A regional limb-fitting service buys arms by framework tender for people who have lost the left hand below the elbow and can't rely on charging, or don't want to. It needs a body-powered forearm prosthesis with a five-fingered hand that closes when the wearer bends the elbow. Wearers use it all day to hold paper, cutlery and bottles and to carry bags. It meets rain, washing-up and sweat. It goes under a coat sleeve and should match the sound arm. The other hand makes the daily settings, without tools.

The maker is a small orthopaedic workshop that works from body scans, so every arm differs in size. It can't pay for large moulds, and one technician must build and repair the arm with hand tools.

| Need | Target or limit |
|---|---|
| Volume | 150 a year, made to measure |
| Making cost, without fitting hours | €1,200 |
| Mass | 600 g at most |
| Elbow axis to fingertip | 425 ± 10 mm |
| Width over the elbow | 115 mm at most |
| Reference wearer | stump 110 mm long from the elbow axis, 66 mm across at the elbow; upper arm 69 mm across |
| Elbow bend left free | 100° at least |
| Carried load | 5 kg hung in the fingers; 50 N along the arm |
| Knock on a fingertip | 25 N backward, 30 N sideways |
| Thumb and index | open 70 mm, pinch 8 N |
| Elbow effort, hand blocked | 5 N m at most, through the whole bend |
| Elbow angle at which the grip starts | set in steps of 15° or less |
| Wrist | turns ±80°, stays put up to 0.8 N m |
| Parts on the skin | ISO 10993-1 |

**Design reasoning**

**What the loads ask**

The worst carrying case is 5 kg in the hand of a straight, level arm. The load hangs 75 mm beyond the wrist and 350 mm from the elbow, so it puts 50 N × 350 mm = 17.5 N m on the elbow's stop. The worst driving case is a hand blocked from the start, while the wearer still bends the elbow fully.

**1. Two cords, not one**

The elbow closes the hand through 1.2 mm braided polyethylene cords. A single cord with one balance for five digits is simpler, but then the pinch gets no force until the other three fingers have shut. I use two cords. The inner one draws thumb and index, the outer one the other three fingers.

**2. A sheave on the elbow's own axis**

Each cord laps behind the pivot on a sheave with an 11 mm cord radius, so a degree of bend draws 0.19 mm, and 110° draws 21.1 mm. The three fingers use 56° of that, or 10.8 mm. A route in front of the pivot would grip on straightening. Four eyelets leave that route open, and no cord uses it.

The sheave sits in a slot of the forearm's ear. A cheek on each side of it then holds the post. Beside the ear it would add at least its own 3 mm to each side of the elbow.

**3. A spring in each cord, so that the elbow never locks**

With plain cords a blocked hand would stop the elbow. Each cord therefore runs through a sliding barrel. Its spring (1.8 mm wire, 20 coils, 4.25 N/mm) is fitted 18 mm short of its free length, which gives 76.5 N. Below that the barrel moves as one piece; above it the plunger gives way by up to 23 mm, more than the elbow can draw.

- Blocked throughout, with the cords' own stretch left out: 76.5 + 4.25 × 21.1 = 166 N a cord, and 2 × 166 N × 11 mm = 3.65 N m.
- With a 13 mm sheave radius the same sum gives 4.7 N m, and friction brings it to 5.6 N m, over the limit.

**4. Sharing the pull in the palm**

The inner cord pulls a lever at 20 mm, and the tendons leave it at 9 and 10.5 mm. Thumb and index so close in step, each with about the cord's own pull. The lever swings 17°, or 6 mm of cord, until the pads meet. The outer cord pulls a bar on a sliding shoe. The bar gives the middle finger about 60 N of 166 N; ring and little finger share one sliding tendon at about 53 N, so each closes until it touches.

**5. Digits with one tendon and a crossed link**

A second tendon for each outer joint would double the cords in the palm. Instead a 1.5 mm nickel silver link, on pins 4.5 mm from the joint centres, bends the outer joint about one to one. Nickel silver doesn't gall on stainless pins. A torsion spring opens each digit with about 14 N mm (185 GPa × 0.7⁴ ÷ (64 × 9 × 5.1), wound 55°).

Round shoulders on the back stop the joints. The links' eyes are 0.2 mm wider than their pins, so that the shoulders seat first. The middle finger's tip is 81 mm from its knuckle. There, 25 N × 81 mm ÷ 6.6 mm = 307 N on 30 mm², or 10 MPa. Sideways, 30 N × 81 mm ÷ 13 mm = 187 N on the pin's blind seat of 2.6 × 3 mm, or 24 MPa.

**6. A hollow wrist held by friction**

A threaded stud would be the usual coupling, but it blocks the cords. An aluminium spigot with a 6 mm throat lets them pass close to the axis, so turning hardly draws them. A wave spring squeezes the wrist ring between acetal faces with 150 N. At a friction of 0.2 and mean radii of 20.7 and 12 mm, that holds 150 × 0.2 × 32.7 mm = 0.98 N m. The 150 N also exceeds the 50 N pull along the arm, so the hand doesn't shift.

**7. A dial that sets where the grip starts**

Both cords wind on one drum at a radius of 6.1 mm. Twenty face teeth give 18° a click, or 1.92 mm of cord: 10° of elbow. Two blocked cords load the teeth with 2.0 N m, about 10 N on each. Pulled out 1.6 mm, the knob clears the 1.2 mm teeth and lets cord out.

**8. Shells without moulds**

A €20,000 mould would add €133 to each of 150 arms for one shell, and would fit one wearer. Forearm, cuff, palm and digits are therefore sintered in PA12. The forearm's wall is 1.8 mm with 17 vents between wrist and stump, to save weight and let water drain. The stump sits in a separate unpainted cup that slides out for washing or a new fit. The cost aim also favours standard pins, rings and screws, and flat cut links.

**How it is made**

- PA12 pieces: sintered and tumbled; the outer ones are painted with their bores masked. Pivots and pin seats are reamed or drilled afterwards. Closed cord tunnels need slits for blowing out powder.
- Posts, pins, eyelets, plungers, tensioners, the wrist spigot, sheaves and bushes: turned from bar. Turned pieces that are pressed into nylon are knurled.
- Links and acetal friction washers: laser-cut; the links' eyes are reamed to 2.2 mm.
- Fingertip caps: silicone pressed in three small two-part moulds, with a barb and a bead to hold them.
- Springs: coiled. The grip spring sees 8 × 166 × 10.8 ÷ (π × 1.8³) = 783 MPa before curvature and about 980 MPa with it, so it is music wire, shot-peened, with a zinc coat against sweat. Its fatigue life is still to be worked out.
- Bought: PTFE liners, inserts, screws, standard pins, wave spring, O-rings, strap loop.

**Order of assembly and service**

1. Build each digit with its link, spring and pins, plug it into the palm and drive its one screw. Pressed back, both its shoulders must pinch a strip of paper; if one doesn't, file the link's eyes longer.
2. Fit lever and finger bar, tie the wrist cords to them, tie and set the tendons, and close the palm cover.
3. Screw on the spigot and stack disc, ring, washer, wave spring, backing washer and retaining ring.
4. Load the spring barrels, push them into the forearm from the wrist end, tie the wrist cords, and fix the ring with three screws.
5. Thread the liners, build the dial into the cuff, set the sheaves in the ears, slide the cuff with its bushes over them and press in the elbow posts. Add O-rings, shims and caps.
6. Slide in the socket and drive its two screws. Draw the elbow cords in from the dial with the hand unplugged, then fix the ring again. Fit strap and pad.

For repair, joint pins are tapped M1.6 and drawn by a screw. Three hollow screws reset the tendons of thumb, index and middle finger by 2.5 mm each way.

**Check against the brief**

- Volume: served by sintering to measure, without shell moulds.
- Making cost: not costed. Decision 8 serves it, but the pieces must be priced before release.
- Mass: 460 g estimated; to be weighed.
- Length: met, 275 + 71 + 35 + 46 = 427 mm.
- Width: met, 103 mm over the cap screws.
- Reference wearer: met. The cup is 110 mm deep from the elbow axis and 67 mm across inside at the elbow, tapering toward its end; the lined cuff is 69 mm.
- Elbow bend: met, 110°, though a sound elbow bends further.
- 5 kg in the fingers: not met with a straight arm, and to be tested once changed. The cord's 76.5 N × 6 mm balances 51 N only 9 mm from the knuckles, so the bag must hang at the fingers' roots. With a straight elbow the dial winds in by hand only until thumb and index meet, which leaves the other fingers a shallow hook; some 37° of elbow bend shuts them. A latch in the palm, set by the other hand, must hold the finger bar with the fingers shut, so that neither spring nor elbow drops the bag; its load and its release under load are to be worked out, and it costs some grams. The elbow's stop lugs see 30 MPa for as long as a straight, level arm holds the bag, so the test must cover their creep.
- 50 N along the arm: to be tested with cuff and strap on.
- Fingertip, 30 N sideways: to be tested. The worst place worked out is the knuckle's bore, where the pin tilts: 30 N × 81 mm ÷ 4.8 mm = 506 N on 4.8 × 3 mm, or 35 MPa, and more beside the link's slot. That peak is to be worked out first; if it passes the yield, the bore needs a metal sleeve.
- Fingertip, 25 N backward: to be tested. With close-fitting links, an outer joint whose shoulder seats late would press the link pins on their 3 × 2 mm of nylon with 25 N × 46 mm ÷ 3.4 mm = 338 N, or 56 MPa, past its yield. The two eyes together give 0.2 mm of play each way. The link pulls 3.4 mm from the joint and the shoulder bears 7 mm from it, so the shoulder may seat 0.2 × 7 ÷ 3.4 = 0.4 mm late; the strip of paper shows up any digit that needs more. The price is 0.2 × 47 ÷ 3.4 = 2.8 mm of play each way at the fingertip, and pads that meet a degree or two of elbow bend later.
- Opening: about 80 mm from the layout; to be gauged. Once an outer joint sits on its shoulder, its spring no longer opens the knuckle, and the link's play lets that hang short of its stop. The link pulls 2.9 mm from the knuckle's centre, so thumb and index can each lose 0.2 × 76 ÷ 2.9 = 5 mm at the tip. That leaves about 70 mm, with no margin, until the object itself presses them back. If it gauges short, the thumb's stop must let it open further.
- Pinch: to be tested. With the dial as drawn, about 105 N of cord at full bend gives 108 N a tendon; 108 × 6 mm ÷ 86 mm, the sum of the pad's levers about both joints, is 7.5 N, too little. Three more clicks of the dial add about 25 N of cord and bring it to 9 N before friction, a thin margin, with the grip starting 30° earlier. The friction of cord and tendons must be worked out; if it takes over a tenth, the lever needs a longer arm for its cord.
- Blocked effort: to be tested. The sum gives 3.65 N m before friction. At a friction of 0.2 the two sheaves, with 286 N on each post, add 0.57 N m, and the cuff's bushes 2 × 166 N × 0.2 × 3 mm = 0.2 N m. That makes 4.4 N m, which leaves 0.6 N m for the liners and the elbow's O-rings. Grip springs 6 mm longer would put 25.5 N more on each cord and bring it to 5.1 N m, with nothing left for the liners.
- Grip setting: met, 10° a click. The other hand sets dial and wrist without tools.
- Wrist: ±90° met; 0.98 N m to be tested, since friction varies.
- Skin contact: to be tested.
- Rain, washing-up and sweat: to be tested, above all on the zinc-coated grip springs and the glued foam pad.
- Coat sleeve and match with the sound arm: to be tried on the wearer, as the dial stands 12.5 mm off the cuff.
- Hand tools: one technician's building and repair are to be tried on the first arm.

Trade-offs I accept: straightening the elbow lets go, and until the latch is built only the dial can hold a grip. If the index alone is blocked through the full bend, its tendon could reach 166 × 20 ÷ 9 = 369 N, and its link pins then press on the nylon with about 45 MPa, close to its yield, which can widen their holes. That I don't accept: it stays open until thicker link pins, not yet in the model, bring the pressure down. Grip springs 6 mm longer would make that 427 N and 52 MPa, past the yield.

The model below still has neither the latch nor the thicker link pins, and that holds up its release.

design.py (build123d, millimetres) builds the pieces and their assembly, and ends with product, the parts list, where each made piece names the folder of its shop programs. Its other words: bodies: what moves as one, the first standing still; joins: how the copies of a body hold; joints: a tree, each at 0 in the pose drawn; after: joints that move first; holds_by: the pair that keeps a setting, or hand, or load; lifted: off the floor for this move; flexible: thin and springy; stops: copies that meet at the end of a range; loops: pins that close a linkage; couples: gears, screws, belts and cables; springs: their two ends; cables: drawn only; order: each copy with the way it comes from, and how far; show: about six seconds of the product at work; stands: false if it is held, hung or bolted down; mounted: what a wall, door or bench holds; in_place: wound, tied or threaded where it sits; carries: the load of its use; yearly: how many are made in a year; spec: the ratings, loads, sizes and flows of such a product; tools: tool points with their payload. Part 1 of 3:

FILE: design.py
"""Left body-powered forearm prosthesis: bending the elbow draws two cords that close a five-digit hand."""

import math
from collections import namedtuple
from functools import cache

from build123d import *


# ---- Pose. The arm's X runs from the palm's wrist face to the elbow, Y along the elbow pivot, Z toward the thumb.
WRIST_HEIGHT, PITCH, ROLL = 51.25, 2.2, 22
ELBOW_X = 275
ELBOW_POSE, ELBOW_RANGE, GRIP_START = 62, 110, 50  # bend from straight; below GRIP_START the last three fingers stand open
WRIST_POSE, WRIST_RANGE = 8, 90
CURL = 18  # each knuckle's bend from its stop

# ---- Fasteners
M3, M3_PITCH, M3_CLEAR, M3_SINK = 3, 0.5, 3.4, 6.9  # the countersink takes ISO 10642 M3
INSERT_D, INSERT_L, INSERT_HOLE = 4, 4, 7.5  # heat-set M3 insert
TAPPING_D, TAPPING_PILOT, TAPPING_L, TAPPING_HEAD = 2.9, 2.3, 16, 5.5

# ---- Cords: pre-stretched braided polyethylene, which slides in PTFE through cuff, forearm and thumb post
CORD_D, CORD_WAY, LINER_D, LINER_BORE, LINER_PLAY = 1.2, 1.8, 2.5, 1.5, 0.2

# ---- Forearm. Rows: x, y from, y to, z from, z to, and if given, fullness and cupping.
FOREARM_ROWS = [(22, -26, 26, -26, 26), (55, -30, 30, -30, 30), (90, -33, 33, -33, 33), (125, -36, 36, -35.5, 35.5),
                (160, -38, 38, -37.5, 37), (195, -40, 40, -39, 37.5), (230, -41.5, 41.5, -40.5, 37.5),
                (265, -44.5, 44.5, -41, 37.5), (300, -47, 47, -41, 37)]
FOREARM_WALL, END_WALL, RIM_ROUND, EAR_ROOT = 1.8, 2, 0.7, 39  # toward each ear the wall thickens, to a flat at this y
UPPER_TRIM = [(198, 42), (199, 37.5), (205, 33), (216, 27.5), (229, 22.5), (244, 18.3), (260, 16.5)]
LOWER_TRIM = [(266, -18), (258.5, -23), (254.5, -31), (253, -45)]
VENTS = [(55.5, -19, 18, 12), (84.5, -23, 20, 14), (112, -20, 17, 9), (142, -27, 19, 12.5),  # x, angle from the top, length, width
         (72, 10, 17, 11), (101, 12, 20, 13), (131, 10, 21, 14),
         (57, -166, 17, 12), (83, -152, 21, 14), (113, -172, 20, 13), (140, -143, 15, 10),
         (86, 66, 18, 12), (56, 58, 15, 10), (116, 42, 15, 9), (70, 150, 17, 11), (100, 146, 20, 13), (134, 156, 20, 13)]
FOREARM_EYELET = (187, 41, 40.5)  # x, angle from the top, radius of the boss's face
EYELET_D, EYELET_BORE, EYELET_HEAD, EYELET_RIM, EYELET_L = 4, 2.4, 7, 1.4, 4.5
EYELET_ROUND, EYELET_ENTRY = 1, 0.5
EYELET_BOSS = [(4, 0), (5.2, -1.5), (7.5, -2.8), (11, -4.6)]  # flare: radius, height from its face
SOCKET_ROWS = [(163, -28, 28, -29, 27), (195, -32, 32, -33, 31), (228, -34.5, 34.5, -35.5, 33), (260, -35.5, 35.5, -37, 33),
               (292, -35.5, 35.5, -37, 33)]  # a mean stump, for which the fitter puts the wearer's own
SOCKET_WALL, SOCKET_DOME, SOCKET_EAR_R = 1.8, 22, 14  # its ears keep the skin off the elbow's posts and stops
SOCKET_INSET, BRIM_ROUND = 3, 0.75  # the brim lies inside the shell's rim, and is rounded all along
SOCKET_SCREW = (186, 131, 36, 38.5)  # x, angle from the top, radius of the seat, radius of the head
SOCKET_RESTS = [(189, 16), (226, 72), (240, 158)]  # x and angle of the pads on which the socket sits in the shell
SOCKET_KEY = (232, 250, 122, 3)  # x from, x to, angle, thickness: on each side a key slides under a ledge of the shell, and holds the brim down
CORD_RUN = [(0, 2.3, -0.6), (190, 34, -8.5)]  # each cord runs free and straight from the wrist's throat to its liner
LINER_X, LINER_CORNER, LINER_BEND = (182, 265), 260, 100  # the liner's ends, its turn into the sheave's plane, and its bends' radius
LINER_RIB, LINER_OPEN = (11, 5), (202, 250)  # a rib backs it all along, and is open between the bends, to spring it in

# ---- Spring barrels, one in each cord. Z runs along the cord toward the elbow, X toward the forearm's wall.
BARREL_AT, BARREL_L, BARREL_D, BARREL_BORE, BARREL_END = 41, 81.5, 15.8, 13.4, 2.5
BARREL_HEAD, BARREL_PIN, BARREL_KEY = 9, (4, 20), (2.4, 17.6)
BARREL_GUIDES, GUIDE_L, GUIDE_WALL, BARREL_SLACK = (20, 70), 4, 1.6, 5  # its head stops at the first guide, and so far ahead at the wrist ring
GUSSET_T, GUSSET_REACH, GUSSET_L = 5, 16, 38  # behind each first guide; it runs out in the forearm's wall
PLUNGER_T, PLUNGER_STEM, PLUNGER_CUP, PLUNGER_ENTRY, KNOT_BORE = 2.5, (8.4, 7), 11, 3, 1.4
PLUNGER_Z, PLUNGER_STROKE, STOP_TUBE = (BARREL_HEAD + BARREL_PIN[0]) / 2, 23, (6.4, 4)  # it takes more cord than the whole elbow draws
GRIP_SPRING_D, GRIP_SPRING_WIRE, GRIP_SPRING_COILS, GRIP_SPRING_FREE = 12.6, 1.8, 20, 88  # 76.5 N as fitted, 4.25 N a mm
GRIP_SPRING_L = BARREL_L - BARREL_END - PLUNGER_Z - PLUNGER_T

# ---- Elbow: faces along the pivot, from the inside out
EAR_R, EAR_IN, EAR_OUT = 16.5, 36, 43.5
EAR_HUB, EAR_HUB_D, CUFF_ENTRY = EAR_OUT + 1, 26, 225  # a hub thickens the outer cheek round the post; it enters the cuff's boss by a groove at that angle
BUSH_D, BUSH_FLANGE, BUSH_FLANGE_T = 9, 18, 1
BOSS_R, BOSS_IN, BOSS_OUT = 16.5, EAR_OUT + 0.5, 51
BOSS_POCKET, BOSS_POCKET_DEPTH = (10.8, 14.5, 165, 335), 4.5  # in its inner face: radii and angles
CORD_Y, CORD_R = 39.9, 11  # each sheave turns in a slot of the ear, and its cord comes and goes in that plane
SHEAVE_R, SHEAVE_T, SHEAVE_BORE, SHEAVE_GROOVE, SHEAVE_PLAY = 12.2, 3, 10.2, (1.5, 2.4), 0.2  # the groove is 1.5 cords deep
GUARD_R, GUARD_END, SLOT_MOUTH = 13.4, -62, 26  # the ear's guard and the cuff's lug overlap round the slack cord
STOP_LUG = (-20, 70)  # the cuff's lug runs in a notch of the ear's rim
CAP_D, CAP_IN, CAP_T = 15.4, 48.5, 2.7
DRAG_RING, DRAG_GROOVE, CAP_GAP = (9, 2), (2.6, 1.2), 0.4  # a soft O-ring under each cap keeps the cuff where it is put
SHIM_D, SHIM_T = 6, 0.5  # under the cap, from none to 1 thick, until the drag ring is squeezed a fifth
POST_D, POST_SEAT, POST_FLANGE, POST_FLANGE_T, POST_THREAD, POST_DRILL = 6, 10, 13, 0.6, 6.5, 9
POST_HOLLOW = (6, 4)  # drilled into the flange's end to save weight: diameter, depth
POST_Y, POST_TOP = EAR_IN + POST_FLANGE_T, CAP_IN - SHIM_T

# ---- Cuff. Its Z runs up the upper arm from the pivot, X to the back.
CUFF_X, CUFF_R, CUFF_WALL = 8, 42, 3.5
CUFF_FLARE = [(0, 110), (0, 50), (3.4, 17)]  # growth of the radius, height
CUFF_LOWER = [(-13, 21), (-12, 33), (-12.5, 43), (-16, 51.5), (-23, 60), (-30, 64), (-42, 66.5)]
CUFF_UPPER = [(-42, 107), (-30, 101), (-22, 98), (-11, 94), (2, 87), (17, 77), (27, 65), (29.5, 52), (26.5, 36), (16, 21)]
FOLD_RELIEF = (9, 28)  # width, and the slope at which it opens
ARM_COVE, BOSS_SLOPE = [(2.8, 27), (6.8, 20.5)], 48  # outside, each arm thickens and blends into the slope of its boss
ARM_INSIDE = [(37.5, 21), (38.7, 44)]  # inside, it runs down flat: y, z
DIAL_Z, CUFF_EYELET = 87, (42, 45)  # eyelets: angle from the front, radius of the boss's face
CUFF_EYELET_BOSS, CUFF_EYELET_BLEND = [(8, -5), (4, 0)], 5
TUNNEL_R, TUNNEL_RIB = 39.7, (4.7, 0.4)  # each cord runs in a lined tunnel in the wall; a rib under the pad (width, offset) roofs it
TUNNEL_ARCH = [(141, 75.5), (124, 68.5), (110, 58)]  # angle from the back, z
TUNNEL_ARM = [(-1.8, 38.6, 46), (3.5, 40.2, 29)]  # x, y, z on down each arm
TUNNEL_END = (15.8, 55)  # radius and angle at which it opens toward the sheave
TUNNEL_SLITS = ((30, 49), (20, 26))  # from z to z it is open for blowing out, narrower than its liner
PAD_R, PAD_T, LINING_T, PAD_GAP = CUFF_R - CUFF_WALL, 3, 1, 6  # the pad is open over twice PAD_GAP degrees at the back
PAD_LOW, PAD_HIGH = (46, -0.17), (95, -0.08)  # height of each edge at the sides, and its slope toward the back
PAD_HOLE = 7  # for the dial's screw and its key
STRAP_W, STRAP_T, TAB_T, STRAP_Z = 38, 1.5, 0.8, 70
STRAP_START, STRAP_SHOULDER, STRAP_END = 94, 54, 44  # degrees round the pad from the back
ANCHOR_W, ANCHOR_STUDS, STUD_D, STUD_HEAD = 18, (70, 84), 4, (5.6, 1)  # strap and tab end in tongues, buttoned into the cuff
ANCHOR_Z, STUD_HOLE = (ANCHOR_W - STRAP_W) / 2, STUD_D + 0.2
LOOP_BAR, LOOP_W, LOOP_BARS = 3, 40, [(43, -33), (42, -18.2)]  # radius and angle of the tab's bar and the strap's

# ---- Dial. Its Z points out of the cuff's front, from the outer face.
DIAL_BOSS, DIAL_BLEND = [(17, -8), (13.4, 6)], 6
KNOB_R, KNOB_Z, KNOB_TOP, KNOB_LOBES = 13.5, 6.7, 12.5, 9
REEL_R, REEL_BORE, REEL_FLOOR, REEL_LEDGE = 11.6, 9, 1, 2
DOG_R, DOG_W, DOG_H, DOGS = 7.5, 3.5, 2, (0, 50, 130, 180, 260, 310)  # the cuff's dogs hold the reel base, in one way only
RATCHET_TEETH, TOOTH_Z, TOOTH_H, TOOTH_LAND, TOOTH_RAMP = 20, 4.9, 1.2, 0.35, 2.1  # face teeth, which all carry at once
DRUM_R, DRUM_TOP, DRUM_EYE, KNOB_LIFT = 5.5, 4.6, (6.4, 2.5), 1.6  # the eye's distance from the axis, and its radius
CORD_EXITS, EXIT_RUN, EXIT_DROPS = {-1: 170, 1: 42}, 10.5, {-1: 3.8, 1: 4.3}  # where each cord leaves the drum, and its ramp to the tunnel
STEM_D, STEM_PLAY, RETAINER_D, RETAINER_Z = 7, 0.4, 11, 11.1
DIAL_SPRING_D, DIAL_SPRING_WIRE, DIAL_SPRING_COILS, DIAL_SPRING_FREE, DIAL_SPRING_L = 9, 0.7, 2.5, 11, 6  # 7 N as fitted

# ---- Wrist
RING_L, RING_R, RING_WAIST, RING_GROOVES = 22, (25, 26), 24.8, 22
SPIGOT_D, SPIGOT_BORE, SPIGOT_L, FLANGE_D, FLANGE_T = 20, 16, 23.5, 44, 3
THROAT_D, THROAT_X, THROAT_ROUND, DRILL_POINT = 6, 2.5, 3, 118  # the cords pass close to the axis, so turning hardly draws them
FLANGE_SCREW_R, FLANGE_SCREWS, STOP_PIN_D, STOP_PIN_L = 17.5, (60, 180, 300), 5, 10
TENON_R, TENON_L, POCKET_R = 22.5, 12, (17, 20.5)  # the ring's tenon plugs into the forearm
RING_POCKETS, POCKET_FLOOR = ((-32, 78), (85, 192), (217, 248), (272, 303)), 6.5
RING_SCREW_X, RING_SCREW_R, RING_SCREWS = 28, 26.3, (45, 100, 155)  # flush screws on the inner side: x, radius, angles
FRICTION_D, FRICTION_T, RING_WEB, RING_RECESS = 27.5, 1, 13, 30
DISC_LAND = 19.5  # the friction disc bears on the ring from this radius outward
WAVE_H, WAVE_T, WAVE_W, WAVE_TURNS, WAVES = 6, 0.5, 3, 5, 3.5  # 150 N, 2.6 below its free height: the wrist slips at 1 N m
BACKING_D, BACKING_T = 28, 0.5  # DIN 988
CLIP_X, CLIP_T, CLIP_GROOVE = RING_WEB + FRICTION_T + WAVE_H + BACKING_T, 1.2, (19, 1.3)  # DIN 471 for a shaft of 20

# ---- Palm
PALM_ROWS = [(10, -24, 26, -21, 23, 2, 0, 0), (0, -25, 25, -25, 25, 2, 0, 0), (-10, -26.5, 22.5, -31.5, 28, 2.1, 1, 0),
             (-22, -28, 17, -38, 31, 2.3, 3, 0), (-34, -29, 10, -44, 32.5, 2.6, 5.5, 0), (-46, -29, 3.5, -49.5, 32.5, 3.1, 8, 0.1),
             (-57, -28.5, -2.5, -54, 31.5, 4, 9.5, 0.4), (-67, -27.5, -7, -55, 30.5, 5.5, 10, 1), (-76, -26.5, -10, -54, 30.5, 6, 10, 1.4)]
KNUCKLE_FRONT, KNUCKLE_PITCH, KNUCKLE_Z = -69.5, 22.3, -1.5  # the palm's front edge, and the row of its knuckles
THENAR_ROWS = [(x, *sizes, 2.2) for x, *sizes in [
    (4, -12, 9, 0, 19), (-4, -18, 13, -2, 29.5), (-12, -22.5, 15.5, -3, 38.5), (-20, -24.5, 17, -2, 45), (-28, -24.5, 17, 0, 50),
    (-36, -22, 16.5, 6, 54), (-44, -18.5, 16.5, 19.5, 57.5), (-52, -13, 17.5, 33.5, 60.5), (-60, -7, 19.5, 41, 63)]]
THENAR_LEAN, THENAR_BLEND = 32, 14
POST_END = [(5.5, 20), (5.5, 9), (4, 4), (1, 0.5), (-0.5, -4), (-1, -17)]  # the thumb post's hood, along and above the thumb
PALM_ROOM = [(-10.5, -23.5, 19, -28.5, 25, 2.1, 1), (-24, -25.5, 13, -36, 28.5, 2.3, 3.5), (-38, -26.5, 5.5, -43, 29.5, 2.7, 6.5),
             (-52.5, -26, -2, -49, 28.5, 3.3, 9)]
THENAR_WALL, WRIST_WINDOW = 3, 25  # the cords come in by the window
COVER_OUTLINE = [(-12, 25), (-12, -21), (-33, -35), (-51, -37), (-51, 10), (-35.2, 10), (-35.2, 34.5), (-19, 34.5)]
COVER_Y, COVER_GAP = -1, 0.25
COVER_SCREWS = [(-25, 29.5, 25), (-16.5, -15, 13), (-46.3, 5.2, 1.5)]  # x, z, y of the head's seat

# ---- Pinch lever and finger bar, each drawn by a cord of its own. From their pins: X toward the wrist, Y toward the little finger, Z toward the cover.
LEVER_AT, LEVER_AXLE, AXLE_END, LEVER_HUB = (-21, 0, 22), (4, 24), -14, 4.5
LEVER_Z, LUG_Z, LEVER_BOSS, LEVER_PIN = (-8.5, -1, 7), (3, 8), 4.2, (3, 8)  # the hub's foot and the arm's faces; the palm's upper lug
LEVER_ARM, CORD_SLOT = (20, 92), 2.6  # radius and angle of the cord's pin
Column = namedtuple("Column", "radius angle level top slope")  # a tendon comes down at that slope, turns under a pin and rises to its tensioner
COLUMNS = {"index": Column(9, 100, -6, 7, -4), "thumb": Column(10.5, 140, -0.5, 10.5, 30)}  # both are drawn alike
PINCH_SWING = (-12.5, 4.6)  # from the open stops until the pads meet; it has room to 20, as pads and tendons give
THUMB_RUN, THUMB_BEND, THUMB_STEP, THUMB_STRUT = (7, 10), 22, 1.2, 7.5  # the liner's two legs and the radius between them, its seat, its sleeve
BAR_AT, RAIL_SKEW, BAR_SKEW, BAR_T = (-37.5, -6, -19.5), -22, 12, 8  # the rail points at the wrist's throat
FINGER_BAR_R, MIDDLE_BOSS, LOOP_HORN, KEEPER = 6, (-5, 5, -15.5), ((-1, 9), 3.3), (-65, 40)  # x from, x to, y; centre, radius; angles
SHOE_L, SHOE_W, SHOE_T, SHOE_H, RAIL_WALL, BAR_TRAVEL = 16, 11, 2.5, 4.6, 1.5, (-2.6, 11)
BAR_PIN_D, BAR_PIN_HEAD, BAR_PIN_HEAD_T, BAR_PIN_TIP = 4, 7, 1.2, 1.2
E_CLIP = (3.2, 7, 0.6)  # DIN 6799: groove, outside, thickness
TENSIONER_L, TENSIONER_HEAD, TENSIONER_OUT, TENSIONER_RANGE = 10, (6, 2.5), 3.5, 2.5  # it sets its tendon so far each way

# ---- Digits. Each one's X points to its tip, Z to its back, Y along its pins.
Digit = namedtuple("Digit", "at roll fan pitch length width kind travel")
DIGITS = {"index": Digit((-71, -18, 20.5), -2, -5.5, 14, 29, 17.4, "finger", 90),
          "middle": Digit((-71, -18, -4), 0, 0, 14, 35, 17.4, "finger", 90),
          "ring": Digit((-70.5, -14, -25), 0, -3.5, 11.5, 29, 17.4, "finger", 90),
          "little": Digit((-70.5, -8, -44.5), 0, -6.5, 11, 26, 17.2, "little", 90),
          "thumb": Digit((-50.5, 27, 38.5), 157, -10.5, -30, 30, 17.6, "thumb", 55)}  # it closes on the index, pad to pad
Tip = namedtuple("Tip", "length width height nose pad")  # nose: the cap's length on the back; pad: on the palm side
TIPS = {"finger": Tip(47, 14.4, 12.6, 19, 34), "little": Tip(40, 13.2, 11.6, 16, 27), "thumb": Tip(47.5, 15.4, 14, 20, 33)}
JOINT_H, FULLNESS, DISTAL_BEND = 16.4, 3.2, 14
TONGUE_W, TONGUE_R, CHEEK_R, PLAY = 9.6, 6.5, 7.9, 0.3
FORK_W, FORK_R, RELIEF_R = TONGUE_W + 2 * PLAY, TONGUE_R + 0.4, CHEEK_R + 0.6
NOSE_X, NOSE_R, SHOULDER_X, SHOULDER_R = 3, 6, -2.2, 9  # the round shoulders on the back that stop knuckle and middle joint
TANG_X, TANG_Y, TANG_Z, TANG_FLOOR, TANG_SCREW, KNUCKLE_TOP = -16, 3.5, 3, -5.4, (-12.3, -2.2), 5
PIN_D, PIN_L, LINK_PIN_D, LINK_PIN_L, PRESS, RUN = 3, 16, 2, 5, 0.03, 0.1
PIN_KNURL, LINK_PIN_KNURL, PIN_EDGE = 2, 1.4, 0.2  # each pin is knurled at its outer end only
PIN_BORE, PIN_SEAT = 3.15, 2.95  # it stays free in the tongue when the nylon swells, and is tight in both cheeks
PIN_END, PIN_PULLER = 7.7, (1.6, 0.35, 2.5)  # its blind end, from the middle of the digit; the thread, pitch and depth by which it is drawn
CRANK, CRANK_ANGLES = 4.5, (-128, 143)  # the link's pins on knuckle and distal phalanx
LINK_Y, LINK_T, LINK_W, LINK_EYE, LINK_SLOT = 2.2, 1.5, 2, 4.2, 2
WIRE_D, COIL_R, COILS, COIL_PITCH, SPRING_LEGS, LEG_DROP, PRELOAD = 0.7, 4.5, 5, 0.74, (11, 6.5), 30, 55
SPRING_Y, SPRING_POCKET = -4.45, 0
HOLLOW_H = 2 * COIL_R + WIRE_D  # the spring's leg bears on the roof of the proximal phalanx
TENDON_Y, TENDON_Z, TENDON_HOLE, TENDON_SLOT, TENDON_MOUTH = 0.8, -6.2, -2.6, 3.1, 4.5  # hole and slot are measured from the tendon's pin
ANCHOR_AT, ANCHOR_PIN, ANCHOR_SEAT, TENDON_LIP = (13.1, -4.45), (2.5, 10), 2.45, 2.5  # each tendon is hitched to a steel pin, and leaves over round lips
SADDLE_R, SADDLE_COVER = 4, 0.9  # a ridge of the floor beds that pin all round, on both sides of the tendon
MIDDLE_ANCHOR_X = 16  # the middle finger's link lies flatter, so its pin stands further out
CAP_WALL, CAP_BARB, CAP_SIDE, RIBS, RIB_PITCH = 1.5, 1, 0.5, 8, 1.9
CAP_BEAD, CAP_WEB = 3, 1.4  # a bead on a web keeps the whole pad down in a keyhole groove of the peg

CUT, KEEP = Mode.SUBTRACT, Mode.INTERSECT
BASE = (Align.CENTER, Align.CENTER, Align.MIN)


# ======== Geometry helpers

def polar(radius, angle, centre=(0, 0)):
    return centre[0] + radius * math.cos(math.radians(angle)), centre[1] + radius * math.sin(math.radians(angle))


def side(y):
    """The XZ plane at y; it extrudes toward -Y."""
    return Plane.XZ.offset(-y)


def radial(x, angle, radius):
    """A place that faces away from the forearm's axis, at an angle from the top toward +Y."""
    z, y = polar(1, angle)
    return Plane((x, radius * y, radius * z), x_dir=(1, 0, 0), z_dir=(0, y, z)).location


def outward(hand, y, x=0, z=0):
    """A place whose Z points along Y, away from the middle on that side."""
    return Plane((x, hand * y, z), x_dir=(1, 0, 0), z_dir=(0, hand, 0)).location


def round_wrist(radius, angles):
    """Places (y, z) on a circle round the wrist's axis."""
    return [polar(radius, angle)[::-1] for angle in angles]


def brick(x0, x1, y0, y1, z0, z1):
    return Solid.make_box(x1 - x0, y1 - y0, z1 - z0, Plane((x0, y0, z0)))


def rod(diameter, start, end):
    way = Vector(end) - Vector(start)
    return Solid.make_cylinder(diameter / 2, way.length, Plane(start, z_dir=way))


def pipe(path, diameter, bore=0):
    with BuildPart() as tube:
        with BuildSketch(Plane(path @ 0, z_dir=path % 0)):
            Circle(diameter / 2)
            if bore:
                Circle(bore / 2, mode=CUT)
        sweep(path=path)
    return tube.part


def belt(*wheels):
    """The face inside a band that is stretched round wheels (centre, radius), given anticlockwise."""
    pairs, edges = list(zip(wheels, wheels[1:] + wheels[:1])), []
    leaves = [math.degrees(math.atan2(b[1] - a[1], b[0] - a[0]) - math.acos((r - s) / math.dist(a, b))) for (a, r), (b, s) in pairs]
    for k, ((a, r), (b, s)) in enumerate(pairs):
        lap = (leaves[k] - leaves[k - 1]) % 360
        edges += [Edge.make_three_point_arc(*(polar(r, leaves[k] - lap * f, a) for f in (1, 0.5, 0))),
                  Edge.make_line(polar(r, leaves[k], a), polar(s, leaves[k], b))]
    return Face(Wire(edges))


def sector(inner, outer, start, end):
    """The face between two radii and two angles."""
    arcs = [Edge.make_three_point_arc(*(polar(r, a) for a in (start, (start + end) / 2, end))) for r in (inner, outer)]
    face = Face(Wire([*arcs, *(Edge.make_line(polar(inner, a), polar(outer, a)) for a in (start, end))]))
    return face if face.normal_at().Z > 0 else -face


def outline(*runs):
    """A face inside runs of points: a spline through each run, and straight lines between the runs."""
    edges = [Edge.make_spline([Vector(p) for p in run]) for run in runs if len(run) > 1]
    edges += [Edge.make_line(a[-1], b[0]) for a, b in zip(runs, runs[1:] + runs[:1])]
    face = Face(Wire(edges))
    return face if face.normal_at().Z > 0 else -face


def polygon(*points):
    return outline(*([p] for p in points))


def turned(profile):
    """The solid that a face in (radius, height) sweeps about Z."""
    return Solid.revolve(Plane.XZ * profile, 360, Axis.Z)


def flared(flare):
    """A round boss that flares out into the wall that it stands on."""
    return turned(outline(flare, [(0, flare[-1][1])], [(0, flare[0][1])]))


def countersink(depth):
    """The hole for a flush M3 screw whose head ends at z = 0."""
    cone = (M3_SINK - M3_CLEAR) / 2 - 0.1
    return turned(polygon((0, 3), (M3_SINK / 2, 3), (M3_SINK / 2, 0.1), (M3_CLEAR / 2, -cone), (M3_CLEAR / 2, -depth), (0, -depth)))


def section(x, y0, y1, z0, z1, fullness=2, cup=0, hollows=None):
    """A closed curve across X: fullness 2 is an ellipse, 4 nearly square. On the palm, cup bends the little
    finger's side inward, and hollows is the depth of the dips between the knuckles."""
    count, points = 20 if hollows is None else 40, []
    for k in range(count):
        c, s = polar(1, 360 * (k + 0.5) / count)
        r = (abs(c) ** fullness + abs(s) ** fullness) ** (-1 / fullness)
        z = (z0 + z1) / 2 - (z1 - z0) / 2 * r * c
        dip = (hollows or 0) * max(-r * s, 0) ** 6 * math.sin(math.pi * (z - KNUCKLE_Z) / KNUCKLE_PITCH) ** 2
        points.append((x, (y0 + y1) / 2 + (y1 - y0) / 2 * r * s + cup * ((z - 15) / 60) ** 2 + dip, z))
    return Wire([Edge.make_spline(points, periodic=True, parameters=list(range(count + 1)))])


def body(rows, wall=0):
    """A smooth solid lofted through rows; with a wall, the room inside it."""
    return Solid.make_loft([section(x, y0 + wall, y1 - wall, z0 + wall, z1 - wall, *rest) for x, y0, y1, z0, z1, *rest in rows])


def band(start, heading, steps, thickness):
    """The edge view of a strip whose middle line runs in steps: a length, or (angle to the left, radius)."""
    edges, here = [], start
    across = lambda point, way: [polar(s * thickness / 2, way + 90, point) for s in (1, -1)]
    edges.append(Edge.make_line(*across(here, heading)))
    for step in steps:
        if isinstance(step, tuple):
            angle, radius = step
            left = math.copysign(90, angle)
            centre = polar(radius, heading + left, here)
            stations = [(polar(radius, heading + angle * f - left, centre), heading + angle * f) for f in (0, 0.5, 1)]
            edges += [Edge.make_three_point_arc(*points) for points in zip(*(across(*s) for s in stations))]
            here, heading = stations[-1]
        else:
            ahead = polar(step, heading, here)
            edges += [Edge.make_line(*points) for points in zip(across(here, heading), across(ahead, heading))]
            here = ahead
    face = Face(Wire([*edges, Edge.make_line(*across(here, heading))]))
    return face if face.normal_at().Z > 0 else -face


# ======== Digit linkage

def knuckle_frame(digit):
    """A straight digit's frame in the palm."""
    along = Plane(digit.at, x_dir=(-1, 0, 0), z_dir=(0, -1, 0)).location
    return along * Rot(digit.roll, 0, 0) * Rot(0, 0, digit.fan) * Rot(0, digit.pitch - CURL, 0)


def link_length(length):
    return math.dist(polar(CRANK, CRANK_ANGLES[0]), polar(CRANK, CRANK_ANGLES[1], (length, 0)))


def middle_bend(length, bend):
    """How far the crossed link bends the middle joint when the knuckle is bent so far."""
    x, z = polar(CRANK, CRANK_ANGLES[0] + bend)
    reach = math.hypot(length - x, z)
    spread = math.acos((reach ** 2 + CRANK ** 2 - link_length(length) ** 2) / (2 * reach * CRANK))
    return CRANK_ANGLES[1] - 180 + math.degrees(spread + math.atan2(z, length - x))


def swing_room(radius, travel, way):
    """The side view of the room round a joint: a circle that opens to the palm side by the joint's travel."""
    corner = polar(radius, travel - 90)
    far = polar(20, travel - 180, corner)
    with BuildSketch() as room:
        Circle(radius)
        add(polygon(*((way * x, z) for x, z in [(0, 0), corner, far, (-24, far[1]), (-24, 0)])))
    return room.sketch


# ======== Digits

@cache
def make_knuckle():
    """The tongue that a digit turns on; its tang plugs into the palm."""
    half = TONGUE_W / 2
    with BuildPart() as knuckle:
        with BuildSketch(side(half)):
            Circle(TONGUE_R)
            add(polygon((0, KNUCKLE_TOP), (-5, KNUCKLE_TOP), (-RELIEF_R, TANG_Z), (-RELIEF_R, -FORK_R), (-4, -FORK_R), (-1.5, -TONGUE_R + 0.3)))
            with Locations((0, KNUCKLE_TOP)):
                Rectangle(JOINT_H, 5, align=(Align.CENTER, Align.MIN), mode=CUT)
        extrude(amount=TONGUE_W)
        add(brick(TANG_X, -RELIEF_R, -half, TANG_Y, TANG_FLOOR, TANG_Z))
        chamfer(knuckle.faces().sort_by(Axis.X)[0].edges(), 0.5)
        with BuildSketch(side(LINK_Y + LINK_SLOT / 2)):  # the link's slot
            add(polygon((-5.4, -9), (-5.4, -2), (-3, -0.8), (9, 2.5), (9, -9)))
        extrude(amount=LINK_SLOT, mode=CUT)
        add(brick(TANG_X, TONGUE_R, 0, LINK_Y + LINK_SLOT / 2, -9, TANG_FLOOR), mode=CUT)  # the tendon's way
        with BuildSketch(side(half)):
            Circle(PIN_BORE / 2)
            with Locations(polar(CRANK, CRANK_ANGLES[0])):
                Circle((LINK_PIN_D - PRESS) / 2)
        extrude(amount=TONGUE_W, mode=CUT)
        with Locations(TANG_SCREW):
            Hole(TAPPING_PILOT / 2)
    return knuckle.part


def lip(x, z, way, radius=TENDON_LIP):
    """The side view of what a round takes from an edge that a tendon runs over."""
    with BuildSketch() as corner:
        with Locations((x, z + 0.5)):
            Rectangle(2 * radius, radius + 0.5, align=(Align.CENTER, Align.MAX))
        with Locations((x + way * radius, z - radius)):
            Circle(radius - 0.05, mode=CUT)
    return corner.sketch


@cache
def shoulder():
    """The room of a distal phalanx's back in its fork, up to the round shoulder."""
    with BuildPart() as room:
        with Locations((SHOULDER_X + SHOULDER_R, 0)):
            Cylinder(SHOULDER_R, JOINT_H, align=BASE)
        Box(4 * SHOULDER_R, FORK_W, JOINT_H, align=BASE, mode=KEEP)
    return room.part


def proximal(digit):
    """A hollow phalanx, forked at both ends. Each pin is pressed through one cheek into a blind seat of the other."""
    length, half, top, entry, anchor = digit.length, digit.width / 2, JOINT_H / 2, pin_side(digit), anchor_at(digit)
    slimmer = [(-7, 1), (0, 0.1), (6, 0), (length / 2, 0.3), (length - 6, 0.1), (length, 0.1), (length + 8.5, 1.7)]
    with BuildPart() as phalanx:
        add(body([(x, -half + less, half - less, -top + less, top - less, FULLNESS) for x, less in slimmer]))
        with BuildSketch(Plane.XZ):  # round cheeks
            Circle(TONGUE_R)
            with Locations((length, 0)):
                Circle(CHEEK_R)
            upper = [polar(TONGUE_R - 0.01, 104), (16, 10.8), (length - 8, 10.8), polar(CHEEK_R - 0.01, 72, (length, 0))]
            add(polygon(*upper, *((x, -z) for x, z in upper[::-1])))
        extrude(amount=digit.width, both=True, mode=KEEP)
        with BuildSketch(Plane.XZ):  # both forks and the hollow between them
            add(swing_room(FORK_R, 90, 1))
            add(Pos(length, 0) * swing_room(FORK_R, digit.travel + 3, -1))
            Rectangle(length, HOLLOW_H, align=(Align.MIN, Align.CENTER))
            add(polygon((-10, 0), (0.5, 0), (0.5, 10), (-10, 10)))
            with Locations(Pos(anchor) * Pos(0, ANCHOR_PIN[0] / 2 + SADDLE_COVER - SADDLE_R)):
                Circle(SADDLE_R, mode=CUT)
        extrude(amount=FORK_W / 2, both=True, mode=CUT)
        add(Pos(length, 0, 0) * shoulder(), mode=CUT)
        with Locations((NOSE_X - NOSE_R, 0, TANG_Z)):
            Cylinder(NOSE_R, JOINT_H, align=BASE, mode=CUT)
        add([rod(PIN_SEAT, (x, entry * digit.width, 0), (x, -entry * PIN_END, 0)) for x in (0, length)], mode=CUT)
        x, z = polar(CRANK, CRANK_ANGLES[0] + CURL)
        add(rod(LINK_PIN_D + 0.3, (x, 0, z), (x, entry * digit.width, z)), mode=CUT)  # the knuckle's link pin is pressed in through this
        with BuildSketch():  # the tendon is led round its pin through this hole and slot
            with Locations((anchor[0] + TENDON_HOLE, TENDON_Y)):
                Circle(CORD_WAY / 2)
            with Locations((anchor[0] + TENDON_SLOT, TENDON_Y)):
                SlotOverall(2.8, CORD_WAY)
        extrude(amount=-JOINT_H, mode=CUT)
        with BuildSketch(side(TENDON_Y)):
            with Locations(anchor):
                Circle(ANCHOR_PIN[0] / 2 + CORD_D + 0.2)
            add(lip(FORK_R, -HOLLOW_H / 2, 1))
            Rectangle(length, HOLLOW_H / 2, align=(Align.MIN, Align.MAX))  # its way through the saddle
        extrude(amount=CORD_WAY / 2 + 0.2, both=True, mode=CUT)
        add(anchor_seat(digit) * rod(ANCHOR_SEAT, (0, 0, 0), (0, 0, digit.width)), mode=CUT)
    return phalanx.part


def anchor_at(digit):
    """The tendon's pin in the side view of the proximal phalanx."""
    return (MIDDLE_ANCHOR_X, ANCHOR_AT[1]) if digit == DIGITS["middle"] else ANCHOR_AT


def anchor_seat(digit):
    """The blind end of the tendon's pin."""
    return outward(pin_side(digit), -ANCHOR_PIN[1] / 2, *anchor_at(digit))


def pin_side(digit):
    """The side (of Y) from which a digit's joint pins go in."""
    return -1 if digit.kind == "thumb" else 1


def tip_rows(tip):
    """Rows of a distal phalanx with its cap, along its own axis."""
    half, top, start = tip.width / 2, tip.height / 2, tip.length - tip.nose
    rows = [(-9, -half - 0.4, half + 0.4, -8.2, 7.8, FULLNESS), (-1, -half - 0.4, half + 0.4, -7.6, 8, FULLNESS),
            (start * 0.3, -half - 0.3, half + 0.3, -top - 0.3, top + 1.3, 2.7), (start * 0.65, -half - 0.1, half + 0.1, -top, top + 0.7, 2.5)]
    for along, size in [(0, 1), (0.3, 0.96), (0.55, 0.85), (0.75, 0.69), (0.89, 0.49), (0.97, 0.27), (1, 0.08)]:
        rows.append((start + along * tip.nose, -half * size, half * size, -top * size, top * size, 2.4 - 0.3 * along))
    return rows


def cap_room(tip):
    """What the cap takes of the fingertip: its nose and pad, down to a peg with a square barb."""
    half, top, start = tip.width / 2 - CAP_WALL, tip.height / 2 - CAP_WALL, tip.length - tip.nose
    neck = [(tip.length - tip.pad - 1, 1, 0), (start + 1, 1, CAP_BARB), (start + 4.5, 0.97, CAP_BARB)]
    head = [(start + 4.5, 0.97, 0), (start + 0.55 * tip.nose, 0.78, 0), (start + 0.8 * tip.nose, 0.42, 0)]
    with BuildPart() as room:
        with BuildSketch(Plane.XZ) as zone:
            add(polygon((tip.length - tip.pad, -12), (tip.length + 2, -12), (tip.length + 2, 12), (start, 12), (start, CAP_SIDE + 1),
                        (tip.length - tip.pad, CAP_SIDE)))
            fillet(zone.vertices().sort_by_distance((tip.length - tip.pad, CAP_SIDE))[0], 5.5)
            fillet(zone.vertices().sort_by_distance((start, CAP_SIDE))[0], 1.5)
        extrude(amount=tip.width, both=True)
        for peg in (neck, head):
            for x, size, less in peg:
                with BuildSketch(Plane.YZ.offset(x)):
                    Ellipse(half * size - less, top * size - less)
            loft(ruled=True, mode=CUT)
        with BuildSketch(Plane.YZ.offset(tip.length - tip.pad)):
            with Locations((0, 2.4 - top)):
                Circle(CAP_BEAD / 2)
                Rectangle(CAP_WEB, CAP_BEAD, align=(Align.CENTER, Align.MAX))
        extrude(amount=tip.pad)
    return room.part


def distal(digit):
    """A distal phalanx: a tongue with the link's slot and the spring's hub, and a peg for the cap."""
    tip, half, bend = TIPS[digit.kind], TONGUE_W / 2, Rot(0, DISTAL_BEND, 0)
    with BuildPart() as behind:  # what lies behind the tongue's barrel and shoulder
        with BuildSketch(Plane.XZ):
            heel = [(0, -TONGUE_R + 0.2), (RELIEF_R, -TONGUE_R + 0.2), (RELIEF_R + 1, -14)]
            add(polygon((0, 12), *heel, (-14, -14), (-14, 12)))
            Circle(TONGUE_R, mode=CUT)
        extrude(amount=digit.width, both=True)
        add(shoulder(), mode=CUT)
    with BuildPart() as phalanx:
        add(bend * body(tip_rows(tip)))
        add(bend * cap_room(tip), mode=CUT)
        with BuildSketch(side(-half), side(half + 6)):  # room for the cheeks
            add(swing_room(RELIEF_R, digit.travel + 4, 1))
            Rectangle(12, 12, align=(Align.MAX, Align.MIN))
        extrude(amount=6, mode=CUT)
        add(behind.part, mode=CUT)
        with BuildSketch(side(LINK_Y + LINK_SLOT / 2)):  # the link's slot
            add(sector(0.5, FORK_R + 0.1, 18, 276))
        extrude(amount=LINK_SLOT, mode=CUT)
        with BuildSketch(side(SPRING_POCKET)):  # the spring's coil, its swinging leg and its seated leg
            Circle(COIL_R + 0.8)
            add(sector(COIL_R, FORK_R, 100, 240))
            with Locations(Rot(0, 0, -LEG_DROP) * Pos(0, HOLLOW_H / 2)):
                Rectangle(SPRING_LEGS[1] + 0.4, 1.2, align=(Align.MIN, Align.MAX))
            Circle(COIL_R - 0.9, mode=CUT)
        extrude(amount=half + SPRING_POCKET, mode=CUT)
        with BuildSketch(side(half)):
            Circle(PIN_BORE / 2)
            with Locations(polar(CRANK, CRANK_ANGLES[1])):
                Circle((LINK_PIN_D - PRESS) / 2)
        extrude(amount=TONGUE_W, mode=CUT)
    return phalanx.part


def fingertip(tip):
    """The outside of a fingertip, with the ribs of its pad."""
    rows = tip_rows(tip)
    with BuildPart() as grooves:
        for k in range(RIBS):
            x = tip.length - 1.8 - k * RIB_PITCH
            add(brick(x - 0.7, x, -tip.width, tip.width, -tip.height, -1.8 - 0.3 * k))
        add(Pos(0, 0, 0.5) * body([(x, 0.93 * y0, 0.93 * y1, *rest) for x, y0, y1, *rest in rows]), mode=CUT)
    with BuildPart() as whole:
        add(body(rows))
        add(grooves.part, mode=CUT)
    return whole.part


def tip_cap(tip):
    with BuildPart() as cap:
        add(fingertip(tip))
        add(cap_room(tip), mode=KEEP)
    return cap.part


def link(length):
    span = link_length(length)
    with BuildPart() as bar:
        with BuildSketch() as plan:
            Rectangle(span, LINK_W, align=(Align.MIN, Align.CENTER))
            with Locations((0, 0), (span, 0)):
                Circle(LINK_EYE / 2)
            fillet([v for v in plan.vertices() if 0 < v.X < span], 1)
        extrude(amount=LINK_T)
        with Locations((0, 0), (span, 0)):
            Hole(LINK_PIN_D / 2 + RUN)  # loose, so that the digit's shoulders seat before the link takes load
    return bar.part


def make_finger_proximal(): return proximal(DIGITS["index"])
def make_middle_proximal(): return proximal(DIGITS["middle"])
def make_little_proximal(): return proximal(DIGITS["little"])
def make_thumb_proximal(): return proximal(DIGITS["thumb"])
def make_finger_distal(): return distal(DIGITS["index"])
def make_little_distal(): return distal(DIGITS["little"])
def make_thumb_distal(): return distal(DIGITS["thumb"])
def make_finger_cap(): return tip_cap(TIPS["finger"])
def make_little_cap(): return tip_cap(TIPS["little"])
def make_thumb_cap(): return tip_cap(TIPS["thumb"])
def make_finger_link(): return link(DIGITS["index"].length)
def make_middle_link(): return link(DIGITS["middle"].length)
def make_little_link(): return link(DIGITS["little"].length)
def make_thumb_link(): return link(DIGITS["thumb"].length)
def make_link_pin(): return dowel(LINK_PIN_D, LINK_PIN_L, PIN_EDGE)


def make_joint_pin():
    """Its outer end is tapped for a draw screw, since no hole shows on the digits' other side."""
    thread, pitch, depth = PIN_PULLER
    with BuildPart() as pin:
        add(dowel(PIN_D, PIN_L, PIN_EDGE))
        with Locations((0, 0, PIN_L)):
            Hole(thread / 2, depth)
            Hole((thread - pitch) / 2, depth + 2 * pitch)
    return pin.part


SPRING_WRAP = 360 * COILS + LEG_DROP + CURL


def spring_path():
    """The wire's middle line about the middle pin, in the proximal phalanx's directions."""
    with BuildLine() as path:
        coil = Helix(COIL_PITCH, COIL_PITCH * SPRING_WRAP / 360, COIL_R)
        Line(coil @ 0 - (0, SPRING_LEGS[0]), coil @ 0)
        Line(coil @ 1, coil @ 1 + polar(SPRING_LEGS[1], SPRING_WRAP + 90))
    return Plane((0, SPRING_Y, 0), x_dir=(0, 0, 1), z_dir=(0, 1, 0)) * path.wire()


def spring_tips():
    return sorted((spring_path() @ end for end in (0, 1)), key=lambda point: point.X)


def make_return_spring():
    path = spring_path()
    with BuildPart() as spring:
        with BuildSketch(Plane(path @ 0, z_dir=path % 0)):
            Circle(WIRE_D / 2)
        sweep(path=path)
    return spring.part


# ======== Palm

LEVER = outward(1, LEVER_AT[1], *LEVER_AT[::2])
RAIL = outward(1, BAR_AT[1], *BAR_AT[::2]) * Rot(0, 0, RAIL_SKEW)
HEAD_FACE = BAR_T / 2 + PLAY
SHOE_TOP, CLIP_FACE, SHOE_FOOT = (-BAR_T / 2 - depth for depth in (0, SHOE_T + 0.2, SHOE_H))
CORD_PIN = Pos(*polar(*LEVER_ARM), sum(LEVER_Z[1:]) / 2)
MIDDLE_SEAT = Pos(*MIDDLE_BOSS[1:]) * Rot(0, 90, 0)


@cache
def palm_skin():
    """The palm's outside: the hand's body blended into the thumb post."""
    hand, thenar = body(PALM_ROWS), Rot(-THENAR_LEAN, 0, 0) * body(THENAR_ROWS)
    with BuildPart() as beyond:
        with BuildSketch(Plane.XZ):
            add(outline(POST_END, [(24, POST_END[-1][1])], [(24, POST_END[0][1])]))
        extrude(amount=20, both=True)
    with BuildPart() as skin:
        add(hand)
        add(thenar)
        fillet(new_edges(hand, thenar, combined=skin.part), THENAR_BLEND)
        add([brick(0, 20, -50, 50, -50, 50), knuckle_frame(DIGITS["thumb"]) * Rot(0, CURL, 0) * beyond.part], mode=CUT)
    return skin.part


def knuckle_front():
    """What lies beyond the knuckles: a round nose stays on the back of each, as its finger's stop."""
    with BuildPart() as waste:
        with BuildSketch(Plane.XY.offset(40)):
            add(polygon((KNUCKLE_FRONT, -40), (KNUCKLE_FRONT, 12), (-90, 12), (-90, -40)))
        extrude(amount=-110)
        add([knuckle_frame(digit) * nose() for digit in DIGITS.values() if digit.kind != "thumb"], mode=CUT)
    return waste.part


@cache
def nose():
    with BuildPart() as stop:
        with BuildSketch(Plane.XY.offset(KNUCKLE_TOP + 0.1)):
            with Locations((NOSE_X - NOSE_R, 0)):
                Circle(NOSE_R)
            Rectangle(20, TONGUE_W, mode=KEEP)
        extrude(amount=10)
    return stop.part


def knuckle_seat(digit):
    """The room that a digit takes in the palm: its swing, the knuckle's socket, its screw and its tendon."""
    half, wide, top = TONGUE_W / 2 + 0.15, digit.width / 2 + 0.4, JOINT_H / 2 + 0.4
    with BuildPart() as seat:
        with BuildSketch(Plane.XZ):
            Circle(FORK_R + 0.1)
            add(swing_room(RELIEF_R, digit.travel, -1) & polygon((-3, 6), (-RELIEF_R - 1, -4), (-RELIEF_R - 1, -30), (12, -30), (12, 6)))
        extrude(amount=wide if digit.kind == "thumb" else wide + 4.5, both=True)
        if digit.kind == "thumb":
            add(body([(x, 0.05 - wide, wide - 0.05, -top, top, FULLNESS) for x in (-0.5, 14)]))
        add(nose(), mode=CUT)
        with BuildSketch(Plane.XZ):
            add(polygon((8, KNUCKLE_TOP + 0.1), (-5.1, KNUCKLE_TOP + 0.1), (-RELIEF_R, TANG_Z + 0.2), (-RELIEF_R, -FORK_R - 0.1), (8, -FORK_R - 0.1)))
        extrude(amount=half, both=True)
        add(brick(TANG_X - 0.3, -RELIEF_R, -half, TANG_Y + 0.15, TANG_FLOOR - 0.15, TANG_Z + 0.15))
        with BuildSketch(Plane.XY.offset(TANG_FLOOR)):  # the tendon's groove, with a rounded mouth
            near, far, mouth = TENDON_Y - CORD_D / 2 - 0.05, 2 * TENDON_Y + 0.4, TANG_X + 3.2
            add(polygon((TANG_X - 0.3, far), (TANG_X - 0.3, -3), (mouth, -3), (mouth, near), (-RELIEF_R, near), (-RELIEF_R, far)))
            with Locations((mouth, near - TENDON_MOUTH)):
                Circle(TENDON_MOUTH, mode=CUT)
        extrude(amount=-FORK_R - 0.1 - TANG_FLOOR)
        with Locations(tang_screw(digit)):  # the screw goes through the tang into the far wall
            Cylinder(TAPPING_HEAD / 2 + 0.25, 14, align=BASE)
            Cylinder(TAPPING_D / 2 + 0.1, 9)
            Cylinder(TAPPING_PILOT / 2, TAPPING_L + 0.6, align=(Align.CENTER, Align.CENTER, Align.MAX))
        if digit.kind != "thumb":
            add(brick(TANG_X - 4, TANG_X, -half, 2 * TENDON_Y + 0.4, -FORK_R - 0.1, -2))
            with BuildSketch(side(TENDON_Y)):
                add(lip(-RELIEF_R, -FORK_R - 0.1, -1))
                if digit == DIGITS["middle"]:  # its tendon climbs to the finger bar
                    add(lip(TANG_X - 6, -FORK_R - 0.1, 1, 7))
            extrude(amount=CORD_WAY / 2, both=True)
    return knuckle_frame(digit) * seat.part


def cover_prism(gap):
    with BuildPart() as prism:
        with BuildSketch(side(COVER_Y - 3)) as plan:
            add(polygon(*COVER_OUTLINE))
            fillet(plan.vertices(), 4)
            if gap:
                offset(amount=-gap)
        extrude(amount=-50)
    return prism.part


def tang_screw(digit):
    """The seat of the screw that holds a knuckle: on the palm side of a finger, on the back of the thumb."""
    return Pos(*TANG_SCREW, TANG_Z + 4) if digit.kind == "thumb" else Pos(*TANG_SCREW, TANG_FLOOR - 2.8) * Rot(180, 0, 0)


def turning_pin(name):
    """The middle of a tendon's pin in the lever: Z along it and outward, X toward the digit, Y toward the cover."""
    column = COLUMNS[name]
    return Rot(0, 0, column.angle) * Pos(column.radius, 0, column.level) * Plane.YZ.location


def column_top(name):
    column = COLUMNS[name]
    return Rot(0, 0, column.angle) * Pos(column.radius, -(LEVER_PIN[0] + CORD_D) / 2, column.top)


@cache
def thumb_channel():
    """The liner's way from beside the thumb's tang, in one easy bend toward the lever."""
    frame = Plane(knuckle_frame(DIGITS["thumb"]))
    start = frame.from_local_coords((-RELIEF_R - 1.5, TENDON_Y, TANG_FLOOR - LINER_D / 2 - 0.2))
    corner = start - frame.x_dir * THUMB_RUN[0]
    aim = (LEVER * turning_pin("thumb") * Pos(*polar((LEVER_PIN[0] + CORD_D) / 2, COLUMNS["thumb"].slope - 90))).position
    with BuildLine() as path:
        FilletPolyline(start, corner, corner + (aim - corner).normalized() * THUMB_RUN[1], radius=THUMB_BEND)
    return path.wire()


def make_thumb_liner():
    return pipe(thumb_channel(), LINER_D, LINER_BORE)


def thenar_room(rows):
    return Rot(-THENAR_LEAN, 0, 0) * body(rows, THENAR_WALL)

def rail_room(wall):
    """The shoe's groove, or with a wall the trough round it."""
    front, back, half = BAR_TRAVEL[0] - SHOE_L / 2 - wall, BAR_TRAVEL[1] + SHOE_L / 2 + wall, SHOE_W / 2 + PLAY + wall
    return RAIL * brick(front, back, -half, half, SHOE_FOOT - 0.1 - wall, SHOE_TOP - (0.5 if wall else 0))


def make_palm():
    channel, thumb = thumb_channel(), knuckle_frame(DIGITS["thumb"])
    with BuildPart() as room:
        add([body(PALM_ROOM), thenar_room(THENAR_ROWS[2:7])])
        add(thumb * brick(TANG_X - THENAR_WALL, 10, -12, 13, -12, 20), mode=CUT)  # the bulkhead that carries the thumb, and the liner's sleeve
        add(rod(THUMB_STRUT, channel @ 1 + (channel % 1) * 2 * THUMB_STEP, channel @ 1 - (channel % 1) * THUMB_RUN[1]), mode=CUT)
        add(cover_prism(0))
        add([rail_room(RAIL_WALL), RAIL * brick(-SHOE_L - 2, BAR_TRAVEL[1] + SHOE_L / 2, -1, 1, -30, SHOE_FOOT - 1)], mode=CUT)
        with BuildSketch(Plane(LEVER).offset(LEVER_Z[0] - 0.1)):  # the lever's two bearings
            Circle(LEVER_HUB)
        extrude(amount=-20, mode=CUT)
        with BuildSketch(Plane(LEVER).offset(LUG_Z[0] + PLAY)):
            add(belt(((0, 0), LEVER_HUB), ((14, -2), LEVER_HUB + 2)))
        extrude(amount=LUG_Z[1] - LUG_Z[0] - PLAY, mode=CUT)
        for (x, z, seat), wall in zip(COVER_SCREWS, ((0, 16), (8, 0), None)):  # two bosses hang from the walls; one is a pillar
            with BuildSketch(side(seat - 2.5)):
                if wall:
                    add(belt(((x, z), 4), ((x + wall[0], z + wall[1]), 5)))
                else:
                    add(Pos(x, z) * Circle(4, mode=Mode.PRIVATE))
            extrude(amount=INSERT_HOLE + 2 if wall else 40, mode=CUT)
    with BuildPart() as palm:
        add(palm_skin())
        add(room.part, mode=CUT)
        add([rail_room(0), LEVER * rod(LEVER_AXLE[0], (0, 0, AXLE_END), (0, 0, LUG_Z[1]))], mode=CUT)
        add(knuckle_front(), mode=CUT)
        for digit in DIGITS.values():
            add(knuckle_seat(digit), mode=CUT)
        add(pipe(channel, LINER_D + LINER_PLAY), mode=CUT)
        add(rod(LINER_D + 0.5, channel @ 0 + (channel % 0) * 0.3, channel @ 0 - (channel % 0) * 2), mode=CUT)
        add(Solid.make_cone(CORD_WAY / 2, CORD_WAY, 3 * THUMB_STEP, Plane(channel @ 1 - (channel % 1) * 0.1, z_dir=channel % 1)), mode=CUT)
        add([rod(INSERT_D, (x, seat - 2.5, z), (x, seat - 2.5 - INSERT_HOLE, z)) for x, z, seat in COVER_SCREWS], mode=CUT)
        add(rod(FLANGE_D + 0.4, (0, 0, 0), (-FLANGE_T, 0, 0)), mode=CUT)
        add(rod(WRIST_WINDOW, (0, 0, 0), (PALM_ROOM[0][0] - 0.5, 0, 0)), mode=CUT)
        with BuildSketch(Plane.YZ.offset(-FLANGE_T)):
            with Locations(round_wrist(FLANGE_SCREW_R, FLANGE_SCREWS)):
                Circle(INSERT_D / 2)
            with Locations((0, FLANGE_SCREW_R)):
                Circle(STOP_PIN_D / 2 + 0.15)
        extrude(amount=-6, mode=CUT)
    return palm.part


def make_palm_cover():
    """The palm side, cut from the skin; its rib keeps the shoe in its rail, and its post the lever's axle in."""
    with BuildPart() as room:
        add([body(PALM_ROOM), thenar_room(THENAR_ROWS[2:7]), LEVER * brick(-20, 20, -20, 0, *LEVER_Z[::2])])
        add(RAIL * brick(BAR_TRAVEL[0] - 2, BAR_TRAVEL[1] + 2, -1.2, 1.2, HEAD_FACE + BAR_PIN_HEAD_T + PLAY, 50), mode=CUT)
        add(LEVER * rod(LEVER_AXLE[0], (0, 0, AXLE_END + LEVER_AXLE[1] + 0.4), (0, 0, 50)), mode=CUT)
        add([rod(10.4, (x, seat - 2.5, z), (x, 40, z)) for x, z, seat in COVER_SCREWS], mode=CUT)
    with BuildPart() as cover:
        add(palm_skin())
        add(cover_prism(COVER_GAP), mode=KEEP)
        add(room.part, mode=CUT)
        for x, z, seat in COVER_SCREWS:
            add(rod(M3_CLEAR, (x, -10, z), (x, 40, z)), mode=CUT)
            add(rod(6.2, (x, seat, z), (x, 50, z)), mode=CUT)
    return cover.part


def tensioner_hole():
    """An insert's seat, with a shoulder that takes the tendon's pull, and room under it for the screw."""
    end = TENSIONER_OUT - TENSIONER_RANGE - TENSIONER_L
    return round_piece([(CORD_WAY / 2, end - 0.5), (M3 / 2 + RUN, end), (M3 / 2 + RUN, -INSERT_L), (INSERT_D / 2, -INSERT_L), (INSERT_D / 2, 0)])


def make_pinch_lever():
    """It draws thumb and index in step, each with a little more than the cord's whole pull."""
    foot, under, over = LEVER_Z
    hub, tip = ((0, 0), LEVER_HUB), (polar(*LEVER_ARM), LEVER_BOSS)
    pins, tops = ({name: (tuple(place(name).position)[:2], radius) for name in COLUMNS} for place, radius in ((turning_pin, 5), (column_top, LEVER_BOSS)))
    with BuildPart() as lever:
        with BuildSketch(Plane.XY.offset(under)):
            add(belt(hub, tops["index"], tip, pins["thumb"]))
        extrude(amount=over - under)
        for name, low in (("index", foot), ("thumb", under - 2)):
            with BuildSketch(Plane.XY.offset(low)):
                add(belt(hub, tops["index"], pins[name]))
            extrude(amount=under - low)
        add(column_top("thumb") * rod(2 * INSERT_D - 0.4, (0, 0, 0), (0, 0, over - COLUMNS["thumb"].top)))
        with BuildSketch(Plane.XY.offset(LUG_Z[0])):  # room for the palm's lug
            add(belt(((0, 0), LEVER_HUB + 0.4), ((-4, -6), LEVER_HUB), ((10, -2), 2 * LEVER_HUB + 1)))
        extrude(amount=10, mode=CUT)
        add(CORD_PIN * rod(2 * LEVER_BOSS + 2, (0, 0, -CORD_SLOT / 2), (0, 0, CORD_SLOT / 2)), mode=CUT)
        add(CORD_PIN * rod(LEVER_PIN[0] - PRESS, (0, 0, -LEVER_PIN[1]), (0, 0, LEVER_PIN[1])), mode=CUT)
        for name, column in COLUMNS.items():
            with BuildSketch(turning_pin(name)):
                with Locations([Rot(0, 0, slope) * Pos(5, 0) for slope in (column.slope, -20)]):
                    SlotCenterToCenter(10, LEVER_PIN[0] + 2 * (CORD_D + PLAY))
                with Locations((-(LEVER_PIN[0] + CORD_D) / 2, 0)):
                    Rectangle(CORD_WAY, LEVER_BOSS, align=(Align.CENTER, Align.MIN))
            extrude(amount=CORD_WAY / 2, both=True, mode=CUT)
            add([column_top(name) * tensioner_hole(), turning_pin(name) * rod(PIN_SEAT, (0, 0, -LEVER_PIN[1] / 2), (0, 0, LEVER_PIN[1]))], mode=CUT)
        Hole(LEVER_AXLE[0] / 2 + RUN)
    return lever.part


def make_bar_shoe():
    """It guides the finger bar's pin along the rail; the pin's clip lies between its runners."""
    with BuildPart() as shoe:
        add(brick(-SHOE_L / 2, SHOE_L / 2, -SHOE_W / 2, SHOE_W / 2, SHOE_FOOT, SHOE_TOP))
        chamfer(shoe.edges().filter_by(Axis.Z), 0.5)
        add(brick(-SHOE_L, SHOE_L, -E_CLIP[1] / 2 - PLAY, E_CLIP[1] / 2 + PLAY, SHOE_FOOT, SHOE_TOP - SHOE_T), mode=CUT)
        Hole((BAR_PIN_D + RUN) / 2)
    return shoe.part


def tensioner_profile():
    """(radius, height) from the thread's tip up to the knurled head."""
    head, height = TENSIONER_HEAD
    return [(M3 / 2 - 0.3, -TENSIONER_L), (M3 / 2, 0.3 - TENSIONER_L), (M3 / 2, 0), (head / 2, 0), (head / 2, height)]


def make_tensioner():
    """A hollow screw; the tendon's knot sits on its head."""
    with BuildPart() as screw:
        add(round_piece(tensioner_profile()))
        with Locations((0, 0, TENSIONER_HEAD[1])):
            CounterSinkHole(KNOT_BORE / 2, KNOT_BORE / 2 + PLAY, counter_sink_angle=90)
    return screw.part


def make_finger_bar():
    """It shares its cord's pull among three fingers. The middle one's tendon runs straight through a tensioner; ring and little
    finger have one tendon, which slides round the horn behind a keeper. The cord is hitched to the pin in an open slot."""
    hub, (centre, radius), (front, back, y) = ((0, 0), FINGER_BAR_R), LOOP_HORN, MIDDLE_BOSS
    duct = radius + CORD_D
    with BuildPart() as bar:
        with BuildSketch():
            add([belt(hub, (centre, duct + RAIL_WALL)), belt(hub, ((0, y), BAR_T / 2 - 0.5))])
            with Locations(((front + back) / 2, y)):
                RectangleRounded(back - front, BAR_T, 1)
        extrude(amount=BAR_T / 2, both=True)
        with BuildSketch(Pos(centre)):
            Circle(duct)
            ends = [polar(duct, angle) for angle in KEEPER]
            add(polygon(*ends, polar(12, KEEPER[1] + 90, ends[1]), polar(12, KEEPER[0] - 90, ends[0])))
            Circle(radius - CORD_D / 2, mode=CUT)
        extrude(amount=CORD_WAY / 2 + RUN, both=True, mode=CUT)
        with Locations(Rot(0, 0, -BAR_SKEW)):
            Box(4 * FINGER_BAR_R, BAR_PIN_D + 2 * (CORD_D + PLAY), CORD_SLOT, mode=CUT)
        add([MIDDLE_SEAT * tensioner_hole(), MIDDLE_SEAT * round_piece([(M3 - 0.5, front - back), (M3 / 2 + RUN, front - back + 2.5)])], mode=CUT)
        Hole((BAR_PIN_D + RUN) / 2)
    return bar.part


def bar_pin_profile():
    """(radius, height) from the tip up, without the clip's groove."""
    journal, head, tip = (BAR_PIN_D - 0.06) / 2, BAR_PIN_HEAD / 2, CLIP_FACE - E_CLIP[2] - BAR_PIN_TIP
    return [(journal - 0.3, tip), (journal, tip + 0.3), (journal, HEAD_FACE), (head, HEAD_FACE), (head, HEAD_FACE + BAR_PIN_HEAD_T)]
